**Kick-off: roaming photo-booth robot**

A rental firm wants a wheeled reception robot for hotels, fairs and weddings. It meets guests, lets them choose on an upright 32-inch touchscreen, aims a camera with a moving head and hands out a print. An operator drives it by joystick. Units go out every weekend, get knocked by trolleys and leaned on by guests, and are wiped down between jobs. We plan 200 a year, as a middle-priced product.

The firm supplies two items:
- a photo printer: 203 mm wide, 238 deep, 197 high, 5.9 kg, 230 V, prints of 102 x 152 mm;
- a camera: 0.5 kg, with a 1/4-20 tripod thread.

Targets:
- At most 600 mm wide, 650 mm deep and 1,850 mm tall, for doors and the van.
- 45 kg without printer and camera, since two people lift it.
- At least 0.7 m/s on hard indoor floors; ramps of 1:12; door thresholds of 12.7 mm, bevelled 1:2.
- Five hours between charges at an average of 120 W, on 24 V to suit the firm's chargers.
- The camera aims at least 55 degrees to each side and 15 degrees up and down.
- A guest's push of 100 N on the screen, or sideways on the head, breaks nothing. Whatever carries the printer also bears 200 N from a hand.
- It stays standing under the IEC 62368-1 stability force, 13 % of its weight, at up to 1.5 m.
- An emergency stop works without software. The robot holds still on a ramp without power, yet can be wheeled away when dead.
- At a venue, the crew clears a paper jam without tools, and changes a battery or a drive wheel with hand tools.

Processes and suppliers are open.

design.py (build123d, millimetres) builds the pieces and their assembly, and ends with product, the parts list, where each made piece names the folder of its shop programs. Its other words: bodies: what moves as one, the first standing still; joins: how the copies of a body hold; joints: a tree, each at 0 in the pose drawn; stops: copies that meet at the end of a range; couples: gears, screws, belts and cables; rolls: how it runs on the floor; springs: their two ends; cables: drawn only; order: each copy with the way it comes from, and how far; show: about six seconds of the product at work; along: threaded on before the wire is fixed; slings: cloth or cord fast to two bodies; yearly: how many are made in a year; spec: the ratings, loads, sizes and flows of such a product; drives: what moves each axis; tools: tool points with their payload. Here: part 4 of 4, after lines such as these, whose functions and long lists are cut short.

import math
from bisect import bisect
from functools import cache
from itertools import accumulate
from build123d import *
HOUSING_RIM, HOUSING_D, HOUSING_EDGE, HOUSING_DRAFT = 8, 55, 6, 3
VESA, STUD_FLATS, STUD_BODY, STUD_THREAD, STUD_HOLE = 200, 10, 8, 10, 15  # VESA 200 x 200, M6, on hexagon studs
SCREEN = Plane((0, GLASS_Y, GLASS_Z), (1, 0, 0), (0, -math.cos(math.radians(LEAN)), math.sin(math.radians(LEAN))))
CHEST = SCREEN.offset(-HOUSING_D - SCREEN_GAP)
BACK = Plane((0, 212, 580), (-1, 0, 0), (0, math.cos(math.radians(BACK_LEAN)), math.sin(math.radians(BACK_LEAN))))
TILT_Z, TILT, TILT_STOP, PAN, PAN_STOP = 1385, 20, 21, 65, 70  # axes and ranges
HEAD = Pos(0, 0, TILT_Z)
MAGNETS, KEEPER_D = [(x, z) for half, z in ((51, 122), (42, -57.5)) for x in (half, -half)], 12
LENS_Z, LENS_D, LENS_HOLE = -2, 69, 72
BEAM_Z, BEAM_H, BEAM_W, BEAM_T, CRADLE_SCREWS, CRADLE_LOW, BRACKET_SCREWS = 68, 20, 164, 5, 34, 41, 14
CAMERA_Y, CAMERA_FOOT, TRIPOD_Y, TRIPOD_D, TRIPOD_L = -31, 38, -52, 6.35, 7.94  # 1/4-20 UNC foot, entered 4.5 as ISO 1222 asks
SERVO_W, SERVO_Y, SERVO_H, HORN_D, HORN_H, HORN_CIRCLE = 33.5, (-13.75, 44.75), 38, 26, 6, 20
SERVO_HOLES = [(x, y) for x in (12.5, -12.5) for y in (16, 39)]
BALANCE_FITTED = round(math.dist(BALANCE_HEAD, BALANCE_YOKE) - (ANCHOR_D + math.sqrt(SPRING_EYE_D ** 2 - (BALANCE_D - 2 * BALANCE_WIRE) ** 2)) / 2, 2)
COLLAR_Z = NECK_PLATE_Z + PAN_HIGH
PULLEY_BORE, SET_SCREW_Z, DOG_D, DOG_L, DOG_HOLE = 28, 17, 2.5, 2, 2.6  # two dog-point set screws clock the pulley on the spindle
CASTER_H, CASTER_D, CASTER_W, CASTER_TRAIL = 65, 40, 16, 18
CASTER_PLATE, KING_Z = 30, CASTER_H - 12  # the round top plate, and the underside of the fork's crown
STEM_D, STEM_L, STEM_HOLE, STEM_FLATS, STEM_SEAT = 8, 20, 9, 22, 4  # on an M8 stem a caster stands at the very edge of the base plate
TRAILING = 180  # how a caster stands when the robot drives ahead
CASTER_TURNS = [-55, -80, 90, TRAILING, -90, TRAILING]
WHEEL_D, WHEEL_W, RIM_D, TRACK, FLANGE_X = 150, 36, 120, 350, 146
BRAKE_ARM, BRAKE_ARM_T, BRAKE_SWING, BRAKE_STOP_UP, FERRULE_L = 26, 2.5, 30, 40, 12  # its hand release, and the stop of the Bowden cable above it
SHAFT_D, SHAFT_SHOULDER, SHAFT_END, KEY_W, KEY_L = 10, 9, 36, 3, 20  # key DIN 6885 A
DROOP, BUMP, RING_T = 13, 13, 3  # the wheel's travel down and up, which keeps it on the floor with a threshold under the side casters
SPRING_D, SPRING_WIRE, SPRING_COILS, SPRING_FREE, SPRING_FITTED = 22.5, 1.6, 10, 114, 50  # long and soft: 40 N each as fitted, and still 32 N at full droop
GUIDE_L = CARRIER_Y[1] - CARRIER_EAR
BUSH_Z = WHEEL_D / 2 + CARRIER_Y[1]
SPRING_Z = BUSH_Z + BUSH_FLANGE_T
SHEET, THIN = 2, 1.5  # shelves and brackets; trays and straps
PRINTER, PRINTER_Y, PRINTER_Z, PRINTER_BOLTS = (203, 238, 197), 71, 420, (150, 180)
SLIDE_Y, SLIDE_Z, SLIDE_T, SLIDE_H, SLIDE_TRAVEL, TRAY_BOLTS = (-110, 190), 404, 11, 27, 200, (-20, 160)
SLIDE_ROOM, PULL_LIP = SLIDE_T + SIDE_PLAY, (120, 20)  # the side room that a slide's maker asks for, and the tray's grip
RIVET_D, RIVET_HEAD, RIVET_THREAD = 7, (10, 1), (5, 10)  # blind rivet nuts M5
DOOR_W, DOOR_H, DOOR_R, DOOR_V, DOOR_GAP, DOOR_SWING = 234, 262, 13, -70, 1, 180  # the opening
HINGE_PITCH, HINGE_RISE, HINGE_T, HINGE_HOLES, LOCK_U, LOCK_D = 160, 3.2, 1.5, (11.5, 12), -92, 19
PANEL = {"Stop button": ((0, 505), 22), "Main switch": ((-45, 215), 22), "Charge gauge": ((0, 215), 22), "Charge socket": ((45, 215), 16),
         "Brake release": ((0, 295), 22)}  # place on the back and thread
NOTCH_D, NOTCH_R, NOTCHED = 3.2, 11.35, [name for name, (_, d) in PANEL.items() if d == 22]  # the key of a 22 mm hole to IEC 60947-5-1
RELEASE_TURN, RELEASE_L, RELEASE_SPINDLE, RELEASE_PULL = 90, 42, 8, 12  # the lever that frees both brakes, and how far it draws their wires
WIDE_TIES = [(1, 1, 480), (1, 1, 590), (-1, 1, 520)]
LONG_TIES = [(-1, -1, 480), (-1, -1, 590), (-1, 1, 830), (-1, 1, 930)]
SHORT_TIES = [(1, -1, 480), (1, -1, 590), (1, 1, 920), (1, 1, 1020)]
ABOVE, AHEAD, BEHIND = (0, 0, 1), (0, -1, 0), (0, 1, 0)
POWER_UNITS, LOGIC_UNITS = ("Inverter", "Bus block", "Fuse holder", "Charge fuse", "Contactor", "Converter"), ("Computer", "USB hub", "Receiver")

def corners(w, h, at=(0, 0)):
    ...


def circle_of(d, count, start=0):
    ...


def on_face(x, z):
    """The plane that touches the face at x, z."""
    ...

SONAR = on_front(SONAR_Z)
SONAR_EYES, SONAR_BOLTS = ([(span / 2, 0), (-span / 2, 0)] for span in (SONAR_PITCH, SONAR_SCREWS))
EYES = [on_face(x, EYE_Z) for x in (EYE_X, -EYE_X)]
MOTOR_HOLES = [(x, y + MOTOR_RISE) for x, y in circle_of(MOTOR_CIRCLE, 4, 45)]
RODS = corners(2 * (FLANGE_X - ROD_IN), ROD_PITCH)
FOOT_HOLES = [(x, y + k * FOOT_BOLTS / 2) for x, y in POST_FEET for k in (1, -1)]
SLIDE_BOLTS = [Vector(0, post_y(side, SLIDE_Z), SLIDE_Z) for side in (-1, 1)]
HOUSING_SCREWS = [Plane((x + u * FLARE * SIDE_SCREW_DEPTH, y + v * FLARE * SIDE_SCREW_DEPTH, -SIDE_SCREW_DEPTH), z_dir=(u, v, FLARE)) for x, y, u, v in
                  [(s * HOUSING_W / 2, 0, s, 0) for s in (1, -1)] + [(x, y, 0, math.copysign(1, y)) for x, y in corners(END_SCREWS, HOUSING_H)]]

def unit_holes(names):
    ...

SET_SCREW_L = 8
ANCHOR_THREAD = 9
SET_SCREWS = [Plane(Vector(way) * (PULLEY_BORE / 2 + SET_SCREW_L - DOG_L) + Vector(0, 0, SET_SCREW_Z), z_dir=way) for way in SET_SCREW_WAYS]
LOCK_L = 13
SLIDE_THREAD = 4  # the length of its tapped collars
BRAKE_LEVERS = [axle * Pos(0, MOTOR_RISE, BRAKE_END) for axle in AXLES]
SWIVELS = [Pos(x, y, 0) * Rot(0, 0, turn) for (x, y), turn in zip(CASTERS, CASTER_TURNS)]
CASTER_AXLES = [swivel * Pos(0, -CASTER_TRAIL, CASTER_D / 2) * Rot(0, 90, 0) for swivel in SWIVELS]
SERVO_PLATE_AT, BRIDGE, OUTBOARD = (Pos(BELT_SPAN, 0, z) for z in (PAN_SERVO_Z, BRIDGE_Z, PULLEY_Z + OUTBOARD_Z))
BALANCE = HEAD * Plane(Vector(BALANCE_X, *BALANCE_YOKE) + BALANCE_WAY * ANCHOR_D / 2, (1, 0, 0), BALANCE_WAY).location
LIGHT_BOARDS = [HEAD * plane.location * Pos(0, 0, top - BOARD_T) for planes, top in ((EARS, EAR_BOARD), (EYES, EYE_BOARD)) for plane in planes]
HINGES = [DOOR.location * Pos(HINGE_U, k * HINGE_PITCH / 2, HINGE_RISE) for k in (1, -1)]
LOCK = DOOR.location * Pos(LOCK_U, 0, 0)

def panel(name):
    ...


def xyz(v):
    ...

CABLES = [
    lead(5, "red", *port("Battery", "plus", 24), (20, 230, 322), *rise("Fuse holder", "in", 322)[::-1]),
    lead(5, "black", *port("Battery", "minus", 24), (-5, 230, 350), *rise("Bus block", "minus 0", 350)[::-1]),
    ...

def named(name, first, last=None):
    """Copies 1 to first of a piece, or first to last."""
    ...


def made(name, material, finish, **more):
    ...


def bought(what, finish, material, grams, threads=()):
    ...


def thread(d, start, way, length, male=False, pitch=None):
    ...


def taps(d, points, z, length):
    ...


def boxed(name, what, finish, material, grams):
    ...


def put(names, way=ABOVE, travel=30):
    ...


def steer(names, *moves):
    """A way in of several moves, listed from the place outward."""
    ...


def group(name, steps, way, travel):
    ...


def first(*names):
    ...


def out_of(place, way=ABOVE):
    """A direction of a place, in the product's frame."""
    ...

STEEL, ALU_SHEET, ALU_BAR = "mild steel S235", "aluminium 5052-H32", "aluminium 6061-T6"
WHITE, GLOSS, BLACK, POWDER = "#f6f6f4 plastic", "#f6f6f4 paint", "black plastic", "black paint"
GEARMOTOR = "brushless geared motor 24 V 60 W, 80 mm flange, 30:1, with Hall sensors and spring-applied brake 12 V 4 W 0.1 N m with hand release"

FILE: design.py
RELEASE = "brake release control 22 mm: quarter-turn lever with detents, twin Bowden cables of 14 mm pull, 1 NC 10 A"
SERVO = "bus servo 12 V, 273:1 metal gears, 2.1 N m rated, 10 N m stall, 12-bit encoder"
CASTER, WHEEL = "swivel castor 40 mm, threaded stem M8 x 20, 35 kg", "rubber-tyred wheel 150 x 36, bore 10 with keyway"
SLIDE, HINGE, CAM_LOCK = "ball-bearing drawer slide 300 mm with M4 tapped collars and hold-in detent", "butt hinge 40 x 38", "cam lock 19 mm, quarter turn"
BELOW, RIGHT, LEFT = (0, 0, -1), (1, 0, 0), (-1, 0, 0)
POST_NAMES = [f"{side} {hand} post" for side in ("Front", "Rear") for hand in ("right", "left")]
WHEELS = [("right", 1, RIGHT, LEFT), ("left", 2, LEFT, RIGHT)]

PIECES = dict([
    made("Body shell", "PA6", GLOSS), made("Head shell", "PA6", GLOSS), made("Collar", ALU_BAR, GLOSS), made("Lamp foot", "ABS", GLOSS),
    *[made(name, "ABS", WHITE) for name in ("Screen housing", "Neck sleeve", "Door", "Door stop")], made("Print chute", "PA12", WHITE),
    made("Ear cap", "PC", "#c8f2dc plastic"), made("Eye ring", "PA12", "#b4e09a plastic"),
    made("Face panel", "acrylic", "#17181a plastic"), made("Pupil", "acrylic", "#17181a plastic"),
    *[made(name, STEEL, POWDER) for name in ("Base plate", "Foot plate", *POST_NAMES, "Neck plate", "Hem bracket", "Servo plate", "Screen bracket", "Printer tray", "Battery tray", "Battery strap")],
    *[made(name, ALU_SHEET, "aluminium") for name in ("Power shelf", "Logic shelf", "Back frame", "Pulley bridge", "Servo arm", "Bearing arm", "Cradle", "Head beam", "Ear bracket", "Camera bracket")],
    *[made(name, ALU_SHEET, GLOSS) for name in ("Screen back", "Switch panel", "Battery hatch")],
    *[made(name, ALU_BAR, "aluminium") for name in ("Motor carrier", "Spring seat", "Pan housing", "Pan spindle", "Bearing spacer", "Clip spacer", "Bridge pin", "Shell collar", "Pivot spacer", "Bearing cap")],
    made("Guide rod", "stainless steel 303", "stainless steel"), *[made(name, "stainless steel 304", "stainless steel") for name in ("Spring", "Balance spring")],
    made("Bump ring", "rubber", "black rubber"), made("Strap pad", "foam", "black rubber"),
    made("Controller", "FR4", "green plastic"), made("Light board", "FR4", "white plastic"),
    ("Caster plate", bought(CASTER, "zinc steel", "steel", 40, [thread(STEM_D, (0, 0, CASTER_H), ABOVE, STEM_L, True)])),
    ("Caster fork", bought(CASTER, "zinc steel", "steel", 35)), ("Caster wheel", bought(CASTER, "light grey plastic", "polyurethane", 20)),
    ("Gearmotor", bought(GEARMOTOR, "dark grey paint", "aluminium", 1850, taps(5, MOTOR_HOLES, -12, 12))), ("Output shaft", bought(GEARMOTOR, "steel", "steel", 70, taps(4, [(0, 0)], SHAFT_END - 12, 12))),
    ("Brake lever", bought(GEARMOTOR, "zinc steel", "steel", 8)), ("Release lever", bought(RELEASE, "#e8c020 plastic", "PA6", 20)),
    ("Spring anchor", bought("headed tension spring anchor M4, 5 x 14", "stainless steel", "stainless steel", 3, [thread(4, (0, 0, 0), BELOW, ANCHOR_THREAD, True)])),
    ("Spring eye", bought("tension spring anchor M4 with eye", "stainless steel", "stainless steel", 2.5, [thread(4, (0, 0, 0), BELOW, BEAM_T, True)])),
    ("Rim", bought(WHEEL, "aluminium", "aluminium", 220)), ("Tyre", bought(WHEEL, "dark grey rubber", "rubber", 240)),
    ("Key", bought("parallel key DIN 6885 A 3x3x20", "steel", "steel", 1.4)), ("Wheel washer", bought("large washer 4.3 x 16 x 1.5", "zinc steel", "steel", 2)),
    ("Guide bush", bought("flanged PTFE-lined wrapped bush 14 x 16 x 12", "bronze", "steel", 6)),
    boxed("Battery", "LiFePO4 battery 25.6 V 30 Ah with protection board, thermistor, charge counter, and charge, gauge and isolated serial ports", "blue plastic", "ABS", 6200),
    boxed("Motor driver", "two-channel brushless motor driver 24 V 2 x 10 A", "black paint", "aluminium", 350),
    boxed("Inverter", "sine inverter 24 V to 230 V 500 W with overload cut-out, RCD and earth bar", "aluminium", "aluminium", 1000),
    boxed("Bus block", "covered fuse block 60 A with minus bar and blade fuses of 30, 20 and 10 A", BLACK, "PA6", 130),
    boxed("Fuse holder", "covered fuse holder with 40 A fuse", "red plastic", "PA6", 50),
    boxed("Charge fuse", "covered fuse holder with 7.5 A blade fuse and a through terminal", "red plastic", "PA6", 25),
    boxed("Contactor", "DC contactor 40 A with NC mirror contact, coil 12 V", BLACK, "PA6", 130),
    boxed("Converter", "short-circuit-proof DC converter 24 V to 12 V 15 A", "aluminium", "aluminium", 280),
    boxed("Computer", "mini computer 12 V 36 W", "dark grey plastic", "aluminium", 520),
    boxed("USB hub", "powered USB 3 hub, 12 V in, four ports of 5 V 3 A", BLACK, "aluminium", 90),
    boxed("Receiver", "2.4 GHz joystick receiver 5 V", BLACK, "ABS", 15),
    boxed("Printer", "dye-sublimation photo printer 230 V, prints 102 x 152", "light grey plastic", "ABS", 5900),
    ("Touchscreen", bought("31.5 inch LCD kit with bonded touch glass 418 x 718 and driver box, 230 V 45 W", "#14171a plastic", "glass", 6500, taps(6, corners(VESA, VESA), THIN - HOUSING_D, 13))),
    ("Screen stud", bought("hexagon standoff M6 x 8, male at both ends", "zinc steel", "steel", 9, [thread(6, (0, 0, z), way, STUD_THREAD, True) for z, way in ((0, BELOW), (STUD_BODY, ABOVE))])),
    ("Glass seal", bought("self-adhesive EPDM sponge strip 10 x 3", "black rubber", "foam", 10)),
    ("Neck bellows", {**bought("flat pleated bellows of coated cloth, 78 wide", "white rubber", "fabric", 5), "flexible": True}),
    ("Socket cap", bought("rubber dust cap for a GX16 socket", "black rubber", "rubber", 1.5)),
    ("Rivet nut", bought("blind rivet nut M5, flat head, for a wall of 3", "zinc steel", "steel", 1.8, taps(5, [(0, 0)], -RIVET_THREAD[1], RIVET_THREAD[1] - RIVET_THREAD[0]))),
    ("Magnet disc", bought("self-adhesive steel disc 12 x 0.5", "zinc steel", "steel", 0.4)),
    ("Set screw", bought("dog-point set screw ISO 4028 M4 x 8", "blackened steel", "steel", 0.5, [thread(4, (0, 0, 0), BELOW, SET_SCREW_L - DOG_L, True)])),
    ("Lock washer", bought("large washer ISO 7093 4.3 x 12 x 1", "zinc steel", "steel", 0.8)),
    ("Camera", bought("mirrorless camera with short zoom lens, USB powered", "#3a3b3d plastic", "PC", 500, taps(TRIPOD_D, [(0, TRIPOD_Y)], -CAMERA_FOOT, 6))),
    ("Fill light", bought("round LED lamp 12 V 10 W", "#ffffff plastic", "PC", 130, taps(TRIPOD_D, [(0, 0)], 0, 6))),
    ("Tripod screw", bought("button head screw 1/4-20 UNC x 5/16", "stainless steel", "stainless steel", 3, [thread(TRIPOD_D, (0, 0, 0), BELOW, TRIPOD_L, True)])),
    ("Tripod washer", bought("washer 6.6 x 14 x 1", "stainless steel", "stainless steel", 1)),
    ("Range sensor", bought("ultrasonic range sensor 5 V, 4 m", BLACK, "ABS", 25, taps(3, SONAR_BOLTS, -11, 9.5))),
    ("Floor light", bought("self-adhesive blue LED strip 12 V 3 W", "#5060ff plastic", "PC", 12)),
    ("Grommet", bought("push-in rubber grommet 12 x 6 for a wall of 8", "black rubber", "rubber", 1.2)),
    ("Fan", bought("fan 80 x 25, 12 V 2 W", BLACK, "PBT", 75)), ("Fan guard", bought("slotted finger guard for a fan of 80", "zinc steel", "steel", 25)),
    ("Earth lug", bought("toothed ring terminal M4, bent 90 degrees", "zinc steel", "brass", 1.5)),
    *[(f"{size} cable tie", {**bought(f"cable tie 4.8 x {long}", BLACK, "PA6", 1), "flexible": True}) for size, long in (("Wide", 250), ("Long", 200), ("Short", 160))],
    *[(name, bought(what, finish, "PA6", grams, [thread(PANEL[name][1], (0, 0, 0), BELOW, 14, True, 1)])) for name, what, finish, grams in
      (("Stop button", "latching emergency stop button 22 mm, 1 NC 10 A", "red plastic", 45), ("Main switch", "rotary main switch 22 mm, 50 A DC", BLACK, 60), ("Charge socket", "charge socket GX16, four poles, 7 A", "chrome", 15),
       ("Charge gauge", "the battery's LED bar charge gauge, 22 mm", BLACK, 20), ("Brake release", RELEASE, BLACK, 70))],
    *[(name, bought(f"panel nut M{d}x1", "chrome", "brass", round(d / 5.5, 1), [thread(d, (0, 0, 0), ABOVE, 3, False, 1)])) for name, d in (("Switch nut", 22), ("Socket nut", 16), ("Lock nut", LOCK_D))],
    ("Servo", bought(SERVO, BLACK, "aluminium", 145, taps(3, SERVO_HOLES, -6, 6))), ("Horn", bought(SERVO, "aluminium", "aluminium", 20, taps(3, circle_of(HORN_CIRCLE, 4, 45), 0.5, HORN_H - 0.5))),
    ("Spindle pulley", bought("timing pulley HTD 3M, 48 teeth, one flange, bore 28", "aluminium", "aluminium", 48, [thread(4, p.origin + p.z_dir, -p.z_dir, 7) for p in SET_SCREWS])),
    ("Servo pulley", bought("timing pulley HTD 3M, 48 teeth, one flange, bored 26 H7 for a servo horn and 28 H7 for a bearing, within 0.01 of each other", "aluminium", "aluminium", 50)),
    ("Belt", bought("timing belt HTD 300-3M-9", "black rubber", "rubber", 7)),
    *[(f"Pan bearing {part}", bought("ball bearing 6806-2RS, 30 x 42 x 7", "steel", "steel", grams)) for part, grams in (("outer", 16), ("inner", 10))],
    *[(f"Pulley bearing {part}", bought("ball bearing 6001-2RS, 12 x 28 x 8", "steel", "steel", grams)) for part, grams in (("outer", 15), ("inner", 7))],
    *[(f"Tilt bearing {part}", bought("flanged ball bearing F625-2RS, 5 x 16 x 5", "steel", "steel", grams)) for part, grams in (("outer", 4), ("inner", 1.3))],
    ("Circlip", {**bought("circlip DIN 471 30 x 1.5", "blackened steel", "spring steel", 3.3), "flexible": True}),
    ("Slide outer", bought(SLIDE, "zinc steel", "steel", 130, [thread(4, (0, p.Y, 0), RIGHT, SLIDE_THREAD) for p in SLIDE_BOLTS])),
    ("Slide inner", bought(SLIDE, "zinc steel", "steel", 100, [thread(4, (SLIDE_ROOM, y, 0), LEFT, SLIDE_THREAD) for y in TRAY_BOLTS])),
    ("Hinge fixed", bought(HINGE, "stainless steel", "stainless steel", 13)), ("Hinge moving", bought(HINGE, "stainless steel", "stainless steel", 10)),
    ("Lock", bought(CAM_LOCK, "chrome", "zinc", 18, [thread(LOCK_D, (0, 0, 0), BELOW, LOCK_L, True, 1)])), ("Lock plug", bought(CAM_LOCK, "chrome", "zinc", 12, taps(4, [(0, 0)], -LOCK_L - 2, 8))),
    ("Lock cam", bought("cranked lock cam 34 mm", "zinc steel", "steel", 11)),
    # screws in tapped metal are set with medium threadlocker, which has no join of its own; those that pass through ABS, which it cracks, have a nylon patch instead
    *[(name, {"bought": what}) for what, names in {
        "ISO7380 M3x6": ("Controller screw", "Tilt servo screw", "Horn screw"), "ISO7380 M3x8": ("Pan servo screw", "Cradle screw", "Housing screw"),
        "ISO7380 M3x10": ("Camera bracket screw", "Hinge screw", "Sensor screw"), "ISO7380 M3x12": ("Cap screw", "Door stop screw"), "ISO7380 M3x16": ("Lamp foot screw",),
        "ISO7380 M4x6": ("Bridge screw", "Tray screw", "Slide screw", "Earth screw"), "ISO7380 M4x8": ("Driver screw", "Lock screw"),
        "ISO7380 M4x10": ("Power unit screw", "Logic unit screw", "Printer screw", "Earth bolt"), "ISO7380 M4x16": ("Yoke screw",), "ISO7380 M4x35": ("Fan screw",),
        "ISO7380 M5x8": ("Strap screw", "Hem bracket screw", "Panel screw"), "ISO7380 M5x10": ("Shell screw",), "ISO7380 M5x12": ("Frame bolt", "Pin screw", "Beam screw"),
        "ISO7380 M5x16": ("Motor screw", "Hem screw", "Hatch screw"), "ISO7380 M5x18": ("Pivot screw",), "ISO4762 M3x10": ("Pulley screw",), "ISO4762 M4x8": ("Clamp screw",),
        "ISO4762 M4x10": ("Pan housing screw",), "ISO4762 M4x12": ("Wheel screw",), "ISO4762 M5x10": ("Foot screw",), "ISO4762 M8x20": ("Rod screw",),
        "TAPPING 2.2x6.5": ("Light board screw",), "ISO7089 M3": ("Housing washer", "Lamp foot washer"),
        "ISO10511 M3": ("Hinge nut", "Lamp foot nut", "Door stop nut"), "ISO10511 M4": ("Fan nut", "Earth nut", "Anchor nut"), "ISO7040 M5": ("Frame nut", "Pivot nut"), "ISO7040 M6": ("Screen nut",), "ISO7040 M8": ("Caster nut",),
        "CLINCH M3": ("Housing nut",), "CLINCH M5": ("Bracket nut", "Ear nut"), "STANDOFF M3x8": ("Standoff",), "STUD M4x10": ("Earth stud",),
        "ISO2338 5x20": ("Stop pin",), "MAGNET 8x3": ("Magnet",)}.items() for name in names],
])

BODIES = {
    "base": ["Base plate-1"],
    **{f"{side} carrier": [f"Motor carrier-{k}", f"Gearmotor-{k}", *named("Motor screw", 4 * k - 3, 4 * k), *named("Guide bush", 2 * k - 1, 2 * k), *named("Guide bush", 2 * k + 3, 2 * k + 4)] for side, k, *_ in WHEELS},
    **{f"{side} wheel": [f"{name}-{k}" for name in ("Output shaft", "Key", "Rim", "Tyre", "Wheel washer", "Wheel screw")] for side, k, *_ in WHEELS},
    **{f"{side} brake": [f"Brake lever-{k}"] for side, k, *_ in WHEELS},
    "release": ["Release lever-1"],
    **{f"caster {part} {k}": [f"Caster {part}-{k}"] for k in range(1, 7) for part in ("fork", "wheel")},
    "neck": ["Pan spindle-1", *named("Pan bearing inner", 2), "Clip spacer-1", "Circlip-1", "Spindle pulley-1", *named("Set screw", 2), "Neck sleeve-1", "Stop pin-1", "Servo arm-1", "Bearing arm-1", *named("Yoke screw", 4),
             "Servo-2", *named("Tilt servo screw", 4), "Tilt bearing outer-1", "Neck bellows-1", "Spring anchor-1", "Anchor nut-1"],
    "pan pulley": ["Horn-1", "Servo pulley-1", *named("Pulley screw", 4), "Pulley bearing outer-1"],
    "head": ["Cradle-1", "Horn-2", *named("Horn screw", 4), "Tilt bearing inner-1", "Pivot spacer-1", "Pivot screw-1", "Pivot nut-1", "Head shell-1", *named("Tripod washer", 2),
             "Head beam-1", "Spring eye-1", *named("Ear bracket", 2), *named("Ear nut", 8), *named("Beam screw", 4), *named("Shell collar", 9, 12), *named("Shell screw", 9, 12),
             *named("Cradle screw", 4), "Camera bracket-1", *named("Camera bracket screw", 2), "Camera-1", *named("Tripod screw", 2), "Lamp foot-1", "Fill light-1", *named("Lamp foot screw", 2),
             *named("Lamp foot washer", 2), *named("Lamp foot nut", 2), *named("Magnet", 4), *named("Magnet disc", 4),
             *named("Ear cap", 2), "Face panel-1", *named("Eye ring", 2), *named("Pupil", 2), *named("Light board", 4), *named("Light board screw", 8)],
    "door": ["Door-1", *named("Hinge moving", 2), *named("Hinge screw", 5, 8), *named("Hinge nut", 5, 8), "Print chute-1", "Lock-1", "Lock nut-1"],
    "latch": ["Lock plug-1", "Lock cam-1", "Lock washer-1", "Lock screw-1"],
    "tray": ["Printer tray-1", *named("Slide inner", 2), *named("Tray screw", 4), "Printer-1", *named("Printer screw", 4)],
}

POSTS = [f"{name}-1" for name in POST_NAMES]
JOINS = [
    *[[post, plate, "weld"] for post, foot in zip(POSTS, named("Foot plate", 4)) for plate in (foot, "Neck plate-1")],  # TIG fillets
    *[[bush, f"Motor carrier-{k}", "press"] for bush, k in zip(named("Guide bush", 8), (1, 1, 2, 2) * 2)],
    *[[ring_, "Base plate-1", "glue"] for ring_ in named("Bump ring", 4) + ["Floor light-1"]],
    *[[f"Strap pad-{k}", f"Battery strap-{k}", "glue"] for k in (1, 2)],
    *[[standoff, "Logic shelf-1", "press"] for standoff in named("Standoff", 4)],
    *[[nut, sheet, "press"] for nut, sheet in zip(named("Bracket nut", 14), ["Screen bracket-1"] * 4 + ["Back frame-1"] * 10)],
    *[[nut, f"Ear bracket-{k}", "press"] for nut, k in zip(named("Ear nut", 8), (1, 1, 2, 2) * 2)],
    *[[nut, "Screen back-1", "press"] for nut in [*named("Housing nut", 6), "Earth stud-1"]],
    ["Circlip-1", "Pan spindle-1", "snap"], ["Stop pin-1", "Neck sleeve-1", "glue"], ["Tilt bearing outer-1", "Bearing arm-1", "glue"], ["Grommet-1", "Base plate-1", "snap"],
    ["Pulley bearing outer-1", "Servo pulley-1", "glue"], ["Glass seal-1", "Touchscreen-1", "glue"], ["Socket cap-1", "Charge socket-1", "press"],
    ["Neck bellows-1", "Neck sleeve-1", "glue"], ["Neck bellows-1", "Head shell-1", "glue"], *[[ear, "Head shell-1", "snap"] for ear in named("Ear cap", 2)],
    *[[nut, "Body shell-1", "crimp"] for nut in named("Rivet nut", 8)],
    ["Print chute-1", "Door-1", "glue"],
    *[[f"{size} cable tie-{k}", POSTS[(side > 0) * 2 + (hand < 0)], "tie"] for size, places in (("Wide", WIDE_TIES), ("Long", LONG_TIES), ("Short", SHORT_TIES)) for k, (hand, side, _) in enumerate(places, 1)],
    *[join for k in (1, 2) for join in ([f"Eye ring-{k}", "Face panel-1", "glue"], [f"Pupil-{k}", f"Eye ring-{k}", "glue"])],
    *[join for k in range(1, 5) for join in ([f"Magnet-{k}", "Head shell-1", "glue"], [f"Magnet disc-{k}", "Face panel-1", "glue"], [f"Magnet-{k}", f"Magnet disc-{k}", "magnet"])],
]


def hinge(name, on_body, moves, place, axis=ABOVE, **more):
    return {"name": name, "type": "hinge", "on": on_body, "moves": moves, "at": xyz(place.position), "axis": xyz(out_of(place, axis)), **more}


JOINTS = [
    *[joint for side, k, out, _ in WHEELS for joint in (
        {"name": f"{side} suspension", "type": "slide", "on": "base", "moves": f"{side} carrier", "at": [out[0] * RODS[0][0], 0, BUSH_Z - GUIDE_L / 2], "axis": ABOVE, "range": [-DROOP, BUMP]},
        hinge(f"{side} wheel", f"{side} carrier", f"{side} wheel", Pos(out[0] * TRACK / 2, 0, WHEEL_D / 2), RIGHT))],
    *[joint for k, (swivel, axle) in enumerate(zip(SWIVELS, CASTER_AXLES), 1) for joint in (
        hinge(f"caster swivel {k}", "base", f"caster fork {k}", swivel * Pos(0, 0, KING_Z + 2)), hinge(f"caster roll {k}", f"caster fork {k}", f"caster wheel {k}", axle))],
    hinge("release", "base", "release", panel("Brake release"), range=[0, RELEASE_TURN], holds_by=["Release lever-1", "Brake release-1"]),
    *[hinge(f"{side} brake", f"{side} carrier", f"{side} brake", BRAKE_LEVERS[k - 1], range=[0, BRAKE_SWING]) for side, k, *_ in WHEELS],
    hinge("pan", "base", "neck", Pos(0, 0, COLLAR_Z), range=[-PAN, PAN]),
    hinge("pan servo", "base", "pan pulley", SERVO_PLATE_AT),
    hinge("tilt", "neck", "head", HEAD, RIGHT, range=[-TILT, TILT]),
    hinge("door", "base", "door", HINGES[0], BEHIND, range=[0, DOOR_SWING], after={"lock": -90}, holds_by="hand"),
    hinge("lock", "door", "latch", LOCK, range=[-90, 0], holds_by=["Lock plug-1", "Lock-1"]),
    # the slides' detent holds the tray at rest; on the move, the locked door and its chute back it up
    {"name": "tray", "type": "slide", "on": "base", "moves": "tray", "at": [0, PRINTER_Y, SLIDE_Z], "axis": BEHIND, "range": [0, SLIDE_TRAVEL], "after": {"lock": -90, "door": DOOR_SWING}, "holds_by": ["Slide inner-1", "Slide outer-1"]},
]

CHEST_OUT, BACK_OUT, SONAR_OUT = CHEST.z_dir, BACK.z_dir, SONAR.z_dir


def bolted(start, end):
    """The bolts through the posts, and their nuts."""
    return [put(named(name, start, end)[k::2], way, 35 if name == "Frame bolt" else 10) for name, ways in (("Frame bolt", (RIGHT, LEFT)), ("Frame nut", (LEFT, RIGHT))) for k, way in enumerate(ways)]


def lit(k):
    """A light board, screwed to its ear cap or eye ring."""
    way = out_of(LIGHT_BOARDS[k - 1], BELOW)
    return [put(f"Light board-{k}", way, 15), put(named("Light board screw", 2 * k - 1, 2 * k), way, 10)]


ORDER = [
    first("Base plate-1"),
    *[step for k in range(1, 7) for step in (put([f"Caster {part}-{k}" for part in ("plate", "fork", "wheel")], BELOW), put(f"Caster nut-{k}"))],
    put(["Floor light-1", "Grommet-1"], BELOW),
    put(named("Guide rod", 4)), put(named("Rod screw", 4), BELOW, 25), put(named("Bump ring", 4), ABOVE, 135),
    *[step for side, k, out, inward in WHEELS for step in group(f"{side} drive", [
        first(f"Motor carrier-{k}"), put(named("Guide bush", 2 * k - 1, 2 * k), ABOVE, 15), put(named("Guide bush", 2 * k + 3, 2 * k + 4), BELOW, 15),
        put([f"Gearmotor-{k}", f"Output shaft-{k}", f"Brake lever-{k}"], inward, 60), put(named("Motor screw", 4 * k - 3, 4 * k), out, 20),
        put(f"Key-{k}", ABOVE, 10), put([f"Rim-{k}", f"Tyre-{k}"], out, 40), put(f"Wheel washer-{k}", out, 20), put(f"Wheel screw-{k}", out, 20)], ABOVE, 210)],
    put(named("Spring", 4), ABOVE, 65), put(named("Spring seat", 4), ABOVE, 55), put(named("Rod screw", 5, 8), ABOVE, 22),
    put("Battery tray-1"), put("Battery-1", ABOVE, 40),
    *[step for k in (1, 2) for step in group(f"strap {k}", [first(f"Battery strap-{k}"), put(f"Strap pad-{k}", BELOW, 20)], ABOVE, 170)],
    put(named("Strap screw", 4), ABOVE, 12), put("Motor driver-1"), put(named("Driver screw", 4), ABOVE, 12), put("Earth lug-1"), put("Earth screw-1", ABOVE, 12),
    *group("frame", [first("Neck plate-1"), put(POSTS, BELOW), put(named("Foot plate", 4), BELOW)], ABOVE, 200),
    *[steer([f"Foot screw-{k}" for k, (x, _) in enumerate(FOOT_HOLES, 1) if x * side > 0], (0, 0, 14), (140 * side, 0, 0)) for side in (1, -1)],
    *group("power shelf", [first("Power shelf-1"), put([f"{name}-1" for name in POWER_UNITS]), put(named("Power unit screw", len(unit_holes(POWER_UNITS))), BELOW, 12)], AHEAD, 330), *bolted(1, 4),
    *group("logic shelf", [first("Logic shelf-1"), put(named("Standoff", 4), BELOW, 12), put([f"{name}-1" for name in LOGIC_UNITS]), put(named("Logic unit screw", len(unit_holes(LOGIC_UNITS))), BELOW, 12),
                           put("Controller-1"), put(named("Controller screw", 4), ABOVE, 10)], AHEAD, 270), *bolted(5, 8),
    *group("printer", [first("Printer tray-1"), put(["Slide outer-1", "Slide inner-1"], LEFT), put(["Slide outer-2", "Slide inner-2"], RIGHT), put(named("Tray screw", 4)[::2], LEFT, 10),
                       put(named("Tray screw", 4)[1::2], RIGHT, 10), put("Printer-1"), put(named("Printer screw", 4), BELOW, 12)], BEHIND, 290),
    put(named("Slide screw", 4)[::2], RIGHT), put(named("Slide screw", 4)[1::2], LEFT),
    put("Earth bolt-1", RIGHT, 35), put("Earth lug-2", LEFT, 12), put("Earth nut-1", LEFT, 10),
    put("Pan housing-1"), put(named("Pan housing screw", 4), ABOVE, 14), put(["Pan bearing outer-1", "Pan bearing inner-1"], ABOVE, 55), put("Bearing spacer-1", ABOVE, 50), put(["Pan bearing outer-2", "Pan bearing inner-2"], ABOVE, 15),
    put("Bearing cap-1"), put(named("Cap screw", 3), ABOVE, 15), put("Pan spindle-1", ABOVE, 120), put("Clip spacer-1", BELOW, 40), put("Circlip-1", BELOW, 35),
    put("Spindle pulley-1", BELOW), put("Set screw-1", BEHIND, 14), put("Set screw-2", LEFT, 14),
    # the belt lies on the servo's pulley before the bridge is closed, goes up over the spindle's pulley with the whole drive, and is tensioned by sliding the servo plate
    *group("pan drive", [first("Servo plate-1"), put(["Servo-1", "Horn-1"]), put(named("Pan servo screw", 4), BELOW, 10),
                         *group("belt", [first("Servo pulley-1"), put("Belt-1")], BELOW, 30), put(named("Pulley screw", 4), BELOW),
                         put(["Pulley bearing outer-1", "Pulley bearing inner-1"], BELOW, 15),
                         *group("bridge", [first("Pulley bridge-1"), put("Bridge pin-1"), put("Pin screw-1", BELOW, 15)], BELOW, 30), put(named("Bridge screw", 4), BELOW, 35)], BELOW, 60),
    put(named("Clamp screw", 4), ABOVE, 12),
    {"put": named("Wide cable tie", len(WIDE_TIES)) + named("Long cable tie", len(LONG_TIES)) + named("Short cable tie", len(SHORT_TIES)), "in_place": "tied"},
    *group("screen bracket", [first("Screen bracket-1"), put(named("Bracket nut", 4), -CHEST_OUT, 10)], CHEST_OUT, 60), *bolted(9, 12),
    *group("back frame", [first("Back frame-1"), put(named("Bracket nut", 5, 14), -BACK_OUT, 10)], BACK_OUT, 60),
    *bolted(13, 16)[:2], *[steer(named("Frame nut", 13, 16)[k::2], (-14 * side, 0, 0), (0, -40, 0), (60 * side, 0, 0)) for k, side in enumerate((1, -1))],
    # the body gets its nuts, sensor and door on the bench, and is lowered over the wired frame
    *group("body", [first("Body shell-1"), put(named("Rivet nut", 4), BELOW, 15), put(named("Rivet nut", 5, 8), BACK_OUT, 15),
                    put("Range sensor-1", -SONAR_OUT, 20), put(named("Sensor screw", 2), SONAR_OUT, 12),
                    put("Door stop-1", -BACK_OUT), put(named("Door stop screw", 2), BACK_OUT, 14), steer(named("Door stop nut", 2), -BACK_OUT * 70, (0, 0, -400)),
                    *group("door", [first("Door-1"), put("Print chute-1", -BACK_OUT), put(["Lock-1", "Lock plug-1"], BACK_OUT, 22), put("Lock nut-1", -BACK_OUT, 18),
                                    *[put([f"Hinge fixed-{k}", f"Hinge moving-{k}"], BACK_OUT, 12) for k in (1, 2)], put(named("Hinge screw", 5, 8), BACK_OUT, 14), put(named("Hinge nut", 5, 8), -BACK_OUT, 10)], BACK_OUT, 40),
                    put(named("Hinge screw", 4), BACK_OUT, 14), steer(named("Hinge nut", 4), -BACK_OUT * 70, (0, 0, -600)),
                    put("Lock cam-1", -BACK_OUT, 20), put("Lock washer-1", -BACK_OUT, 10), put("Lock screw-1", -BACK_OUT, 12)], ABOVE, 1280),
    put(named("Hem bracket", 4), BELOW), put(named("Hem bracket screw", 8), BELOW), put(named("Hem screw", 4), BELOW),
    put(named("Shell collar", 4), CHEST_OUT, 10), put(named("Shell screw", 4), CHEST_OUT, 14), put(named("Shell collar", 5, 8), BACK_OUT, 10), put(named("Shell screw", 5, 8), BACK_OUT, 14),
    put("Collar-1", ABOVE, 70), put("Set screw-3", AHEAD, 20),
    # the screen is a closed unit on the bench, and hangs by its four studs while their nuts are put on through the back frame
    *group("screen", [first("Screen back-1"), *[put(f"Housing nut-{k}", out_of(SCREEN.location * plane.location, BELOW), 8) for k, plane in enumerate(HOUSING_SCREWS, 1)],
                      put("Earth stud-1", CHEST_OUT, 14), put("Earth lug-3", -CHEST_OUT, 12), put("Earth nut-2", -CHEST_OUT, 10), put("Touchscreen-1", CHEST_OUT, 80),
                      put(named("Screen stud", 4), -CHEST_OUT, 15), {"put": ["Glass seal-1"], "in_place": "wound"}, put("Screen housing-1", CHEST_OUT, 70),
                      *[put(f"Housing {name}-{k}", out_of(SCREEN.location * plane.location), 12) for k, plane in enumerate(HOUSING_SCREWS, 1) for name in ("washer", "screw")]], CHEST_OUT, 60),
    *[steer([f"Screen nut-{k}"], -CHEST_OUT * 20, (-x, 0, 0), (0, 320, 0)) for k, (x, _) in enumerate(corners(VESA, VESA), 1)],
    *group("switch panel", [first("Switch panel-1"), put("Fan-1", -BACK_OUT), put(named("Fan screw", 4), BACK_OUT, 40), put("Fan guard-1", -BACK_OUT, 12),
                            put(named("Fan nut", 4), -BACK_OUT, 10), put([f"{name}-1" for name in PANEL if name != "Brake release"], BACK_OUT, 45), put(["Brake release-1", "Release lever-1"], BACK_OUT, 45),
                            put([*named("Switch nut", len(NOTCHED)), "Socket nut-1"], -BACK_OUT, 40), put("Socket cap-1", BACK_OUT, 10)], BACK_OUT, 60),
    put(named("Panel screw", 6), BACK_OUT, 12), put("Battery hatch-1", BACK_OUT), put(named("Hatch screw", 4), BACK_OUT, 20),
    *group("sleeve", [first("Neck sleeve-1"), put("Stop pin-1", BELOW, 15)], ABOVE, 60),

    put("Servo arm-1", ABOVE, 40), *group("bearing arm", [first("Bearing arm-1"), put(["Tilt bearing outer-1", "Tilt bearing inner-1"], LEFT, 10),
                                                         put("Spring anchor-1", LEFT, 12), put("Anchor nut-1", RIGHT, 10)], ABOVE, 105), put(named("Yoke screw", 4), ABOVE, 110),
    steer(["Servo-2", "Horn-2"], (-7, 0, 0), (0, 0, 45)), put(named("Tilt servo screw", 4), RIGHT, 10),
    put("Cradle-1", AHEAD, 70), put(named("Horn screw", 4), RIGHT, 10), put("Pivot spacer-1"), put("Pivot nut-1"), put("Pivot screw-1", LEFT, 20),
    # brackets, nuts and beam go in through the face; the ears then cover the brackets' screws
    {"group": "head", "steps": [
        first("Head shell-1"), *[put(f"Magnet-{k}", on_face(*at).z_dir, 12) for k, at in enumerate(MAGNETS, 1)],
        *group("lamp", [first("Lamp foot-1"), put("Fill light-1"), put("Tripod washer-2", BELOW, 20), put("Tripod screw-2", BELOW, 24)], ABOVE, 30), put(named("Lamp foot screw", 2), ABOVE, 30),
        *[steer([f"Lamp foot {name}-{k}"], (0, 0, -70), (0, -160, 0)) for name in ("washer", "nut") for k in (1, 2)],
        *[step for side, k, out, inward in WHEELS for step in (
            {"group": f"{side} bracket", "steps": [first(f"Ear bracket-{k}"), put(named("Ear nut", 2 * k - 1, 2 * k), inward, 70), put(named("Ear nut", 2 * k + 3, 2 * k + 4), BEHIND, 10)]},
            steer([f"@{side} bracket"], Vector(inward) * 70, (0, -130, 0)), *[put(named(f"Shell {name}", 2 * k + 7, 2 * k + 8), out, 20) for name in ("collar", "screw")],
            *group(f"{side} ear", [first(f"Ear cap-{k}"), *lit(k)], out, 25))],
        *group("beam", [first("Head beam-1"), put("Spring eye-1", BEHIND, 10)], AHEAD, 140), put(named("Beam screw", 4), AHEAD, 120)]},
    # the head comes down a little behind its place, to pass the hood; then spring and bellows go in through the face
    steer(["@head"], (0, 25, 0), (0, 0, 180)), put(named("Cradle screw", 4), AHEAD, 12),
    steer(["Balance spring-1"], out_of(BALANCE, BEHIND) * 12, (-14, 0, 0), (0, 0, -26), (0, -200, 0)), steer(["Neck bellows-1"], (0, 0, 60), (0, -110, 0)),
    *group("camera", [first("Camera bracket-1"), put("Camera-1", AHEAD, 40), put("Tripod washer-1", BELOW, 10), put("Tripod screw-1", BELOW, 12)], AHEAD, 110), put(named("Camera bracket screw", 2), AHEAD, 14),
    *group("face", [first("Face panel-1"), *[put(f"Magnet disc-{k}", -on_face(*at).z_dir, 10) for k, at in enumerate(MAGNETS, 1)],
                    *[step for k, eye in enumerate(EYES, 1) for step in (put(f"Eye ring-{k}", -eye.z_dir, 12), put(f"Pupil-{k}", eye.z_dir, 8), *lit(k + 2))]], AHEAD, 70),
]

SHOW_ROLL = 450
SWUNG = {k: turn for k, turn in enumerate(CASTER_TURNS, 1) if turn != TRAILING}
product = {
    "name": "Roaming photo-booth robot with touchscreen",
    "yearly": 200,
    "pieces": PIECES,
    "bodies": BODIES,
    "joins": JOINS,
    "joints": JOINTS,
    "stops": [*[stop for side, k, *_ in WHEELS for stop in ({"joint": f"{side} suspension", "at": -DROOP, "between": [f"Guide bush-{2 * k + 4}", f"Bump ring-{2 * k}"]},
                                                           {"joint": f"{side} suspension", "at": BUMP, "between": [f"Guide bush-{2 * k}", f"Spring seat-{2 * k}"]})],
              {"joint": "door", "at": 0, "between": ["Door-1", "Door stop-1"]},
              *[{"joint": "tray", "at": end, "between": ["Slide inner-1", "Slide outer-1"]} for end in (0, SLIDE_TRAVEL)]],
    "couples": [{"follows": "pan servo", "drive": "pan", "between": ["Servo pulley-1", "Spindle pulley-1"], "belt": "Belt-1"},
                *[{"follows": f"{side} brake", "drive": "release", "ratio": BRAKE_SWING / RELEASE_TURN, "cable": True} for side, *_ in WHEELS]],
    "slings": [["Neck bellows-1", "neck", "head"]],
    "springs": [{"copy": "Balance spring-1", "from": ["neck", xyz(BALANCE.position)], "to": ["head", xyz((BALANCE * Pos(0, 0, BALANCE_FITTED)).position)]}] +
               [{"copy": f"Spring-{k}", "from": ["right carrier" if x > 0 else "left carrier", [x, y, SPRING_Z]], "to": ["base", [x, y, SPRING_Z + SPRING_FITTED]]} for k, (x, y) in enumerate(RODS, 1)],
    # wheels: 0.191 N m x 30 x 0.8 at 100 rpm; the gearhead bears 8 N m; the brake holds 0.1 N m x 30
    # head: the servos' current limits are 4 N m in pan and 2.4 N m in tilt. The hard stops lie beyond the ranges, at PAN_STOP and TILT_STOP
    "drives": [*[{"joint": f"{side} wheel", "by": [f"Gearmotor-{k}", f"Output shaft-{k}"], "rated": 4.6, "peak": 8, "speed": 600, "brake": True} for side, k, *_ in WHEELS],
               {"joint": "pan", "by": ["Servo-1", "Horn-1"], "rated": 2, "peak": 4, "speed": 60}, {"joint": "tilt", "by": ["Servo-2", "Horn-2"], "rated": 2.1, "peak": 2.4, "speed": 45}],
    "tools": [{"on": "Camera bracket-1", "at": [0, TRIPOD_Y, TILT_Z + LENS_Z], "payload_kg": 0.5}],
    "rolls": {"along": AHEAD, "wheels": [[f"{side} wheel", f"Tyre-{k}"] for side, k, *_ in WHEELS] + [[f"caster roll {k}", f"Caster wheel-{k}"] for k in range(1, 7) if k not in SWUNG]},
    "cables": CABLES,
    "order": ORDER,
    "show": [{"move": {f"caster swivel {k}": math.copysign(TRAILING, turn) - turn for k, turn in SWUNG.items()}, "seconds": 0.5},
             {"move": {"roll": SHOW_ROLL, **{f"caster roll {k}": -round(math.degrees(2 * SHOW_ROLL / CASTER_D)) for k in SWUNG}}, "seconds": 1.5}, {"move": {"pan": 55, "tilt": 15}, "seconds": 1}, {"move": {"pan": -55, "tilt": -15}, "seconds": 1.8},
             {"move": {"pan": 10, "tilt": 5}, "seconds": 1}, {"light": True, "seconds": 0.8}],
    "spec": {"size": [540, None, 1680], "grams": 51400, "volts": 24, "watts": 120, "run_hours": 5,
             # what the pieces must bear: a guest's push on the screen and on the head, and a hand on the tray.
             # The push on the head is for strength, with the base held: standing free, the robot tips before it is reached
             "loads": [{"on": "Touchscreen-1", "newtons": 100, "way": xyz(-CHEST_OUT)}, {"on": "Head shell-1", "newtons": 100, "way": RIGHT}, {"on": "Printer tray-1", "newtons": 200, "way": BELOW}]},
}
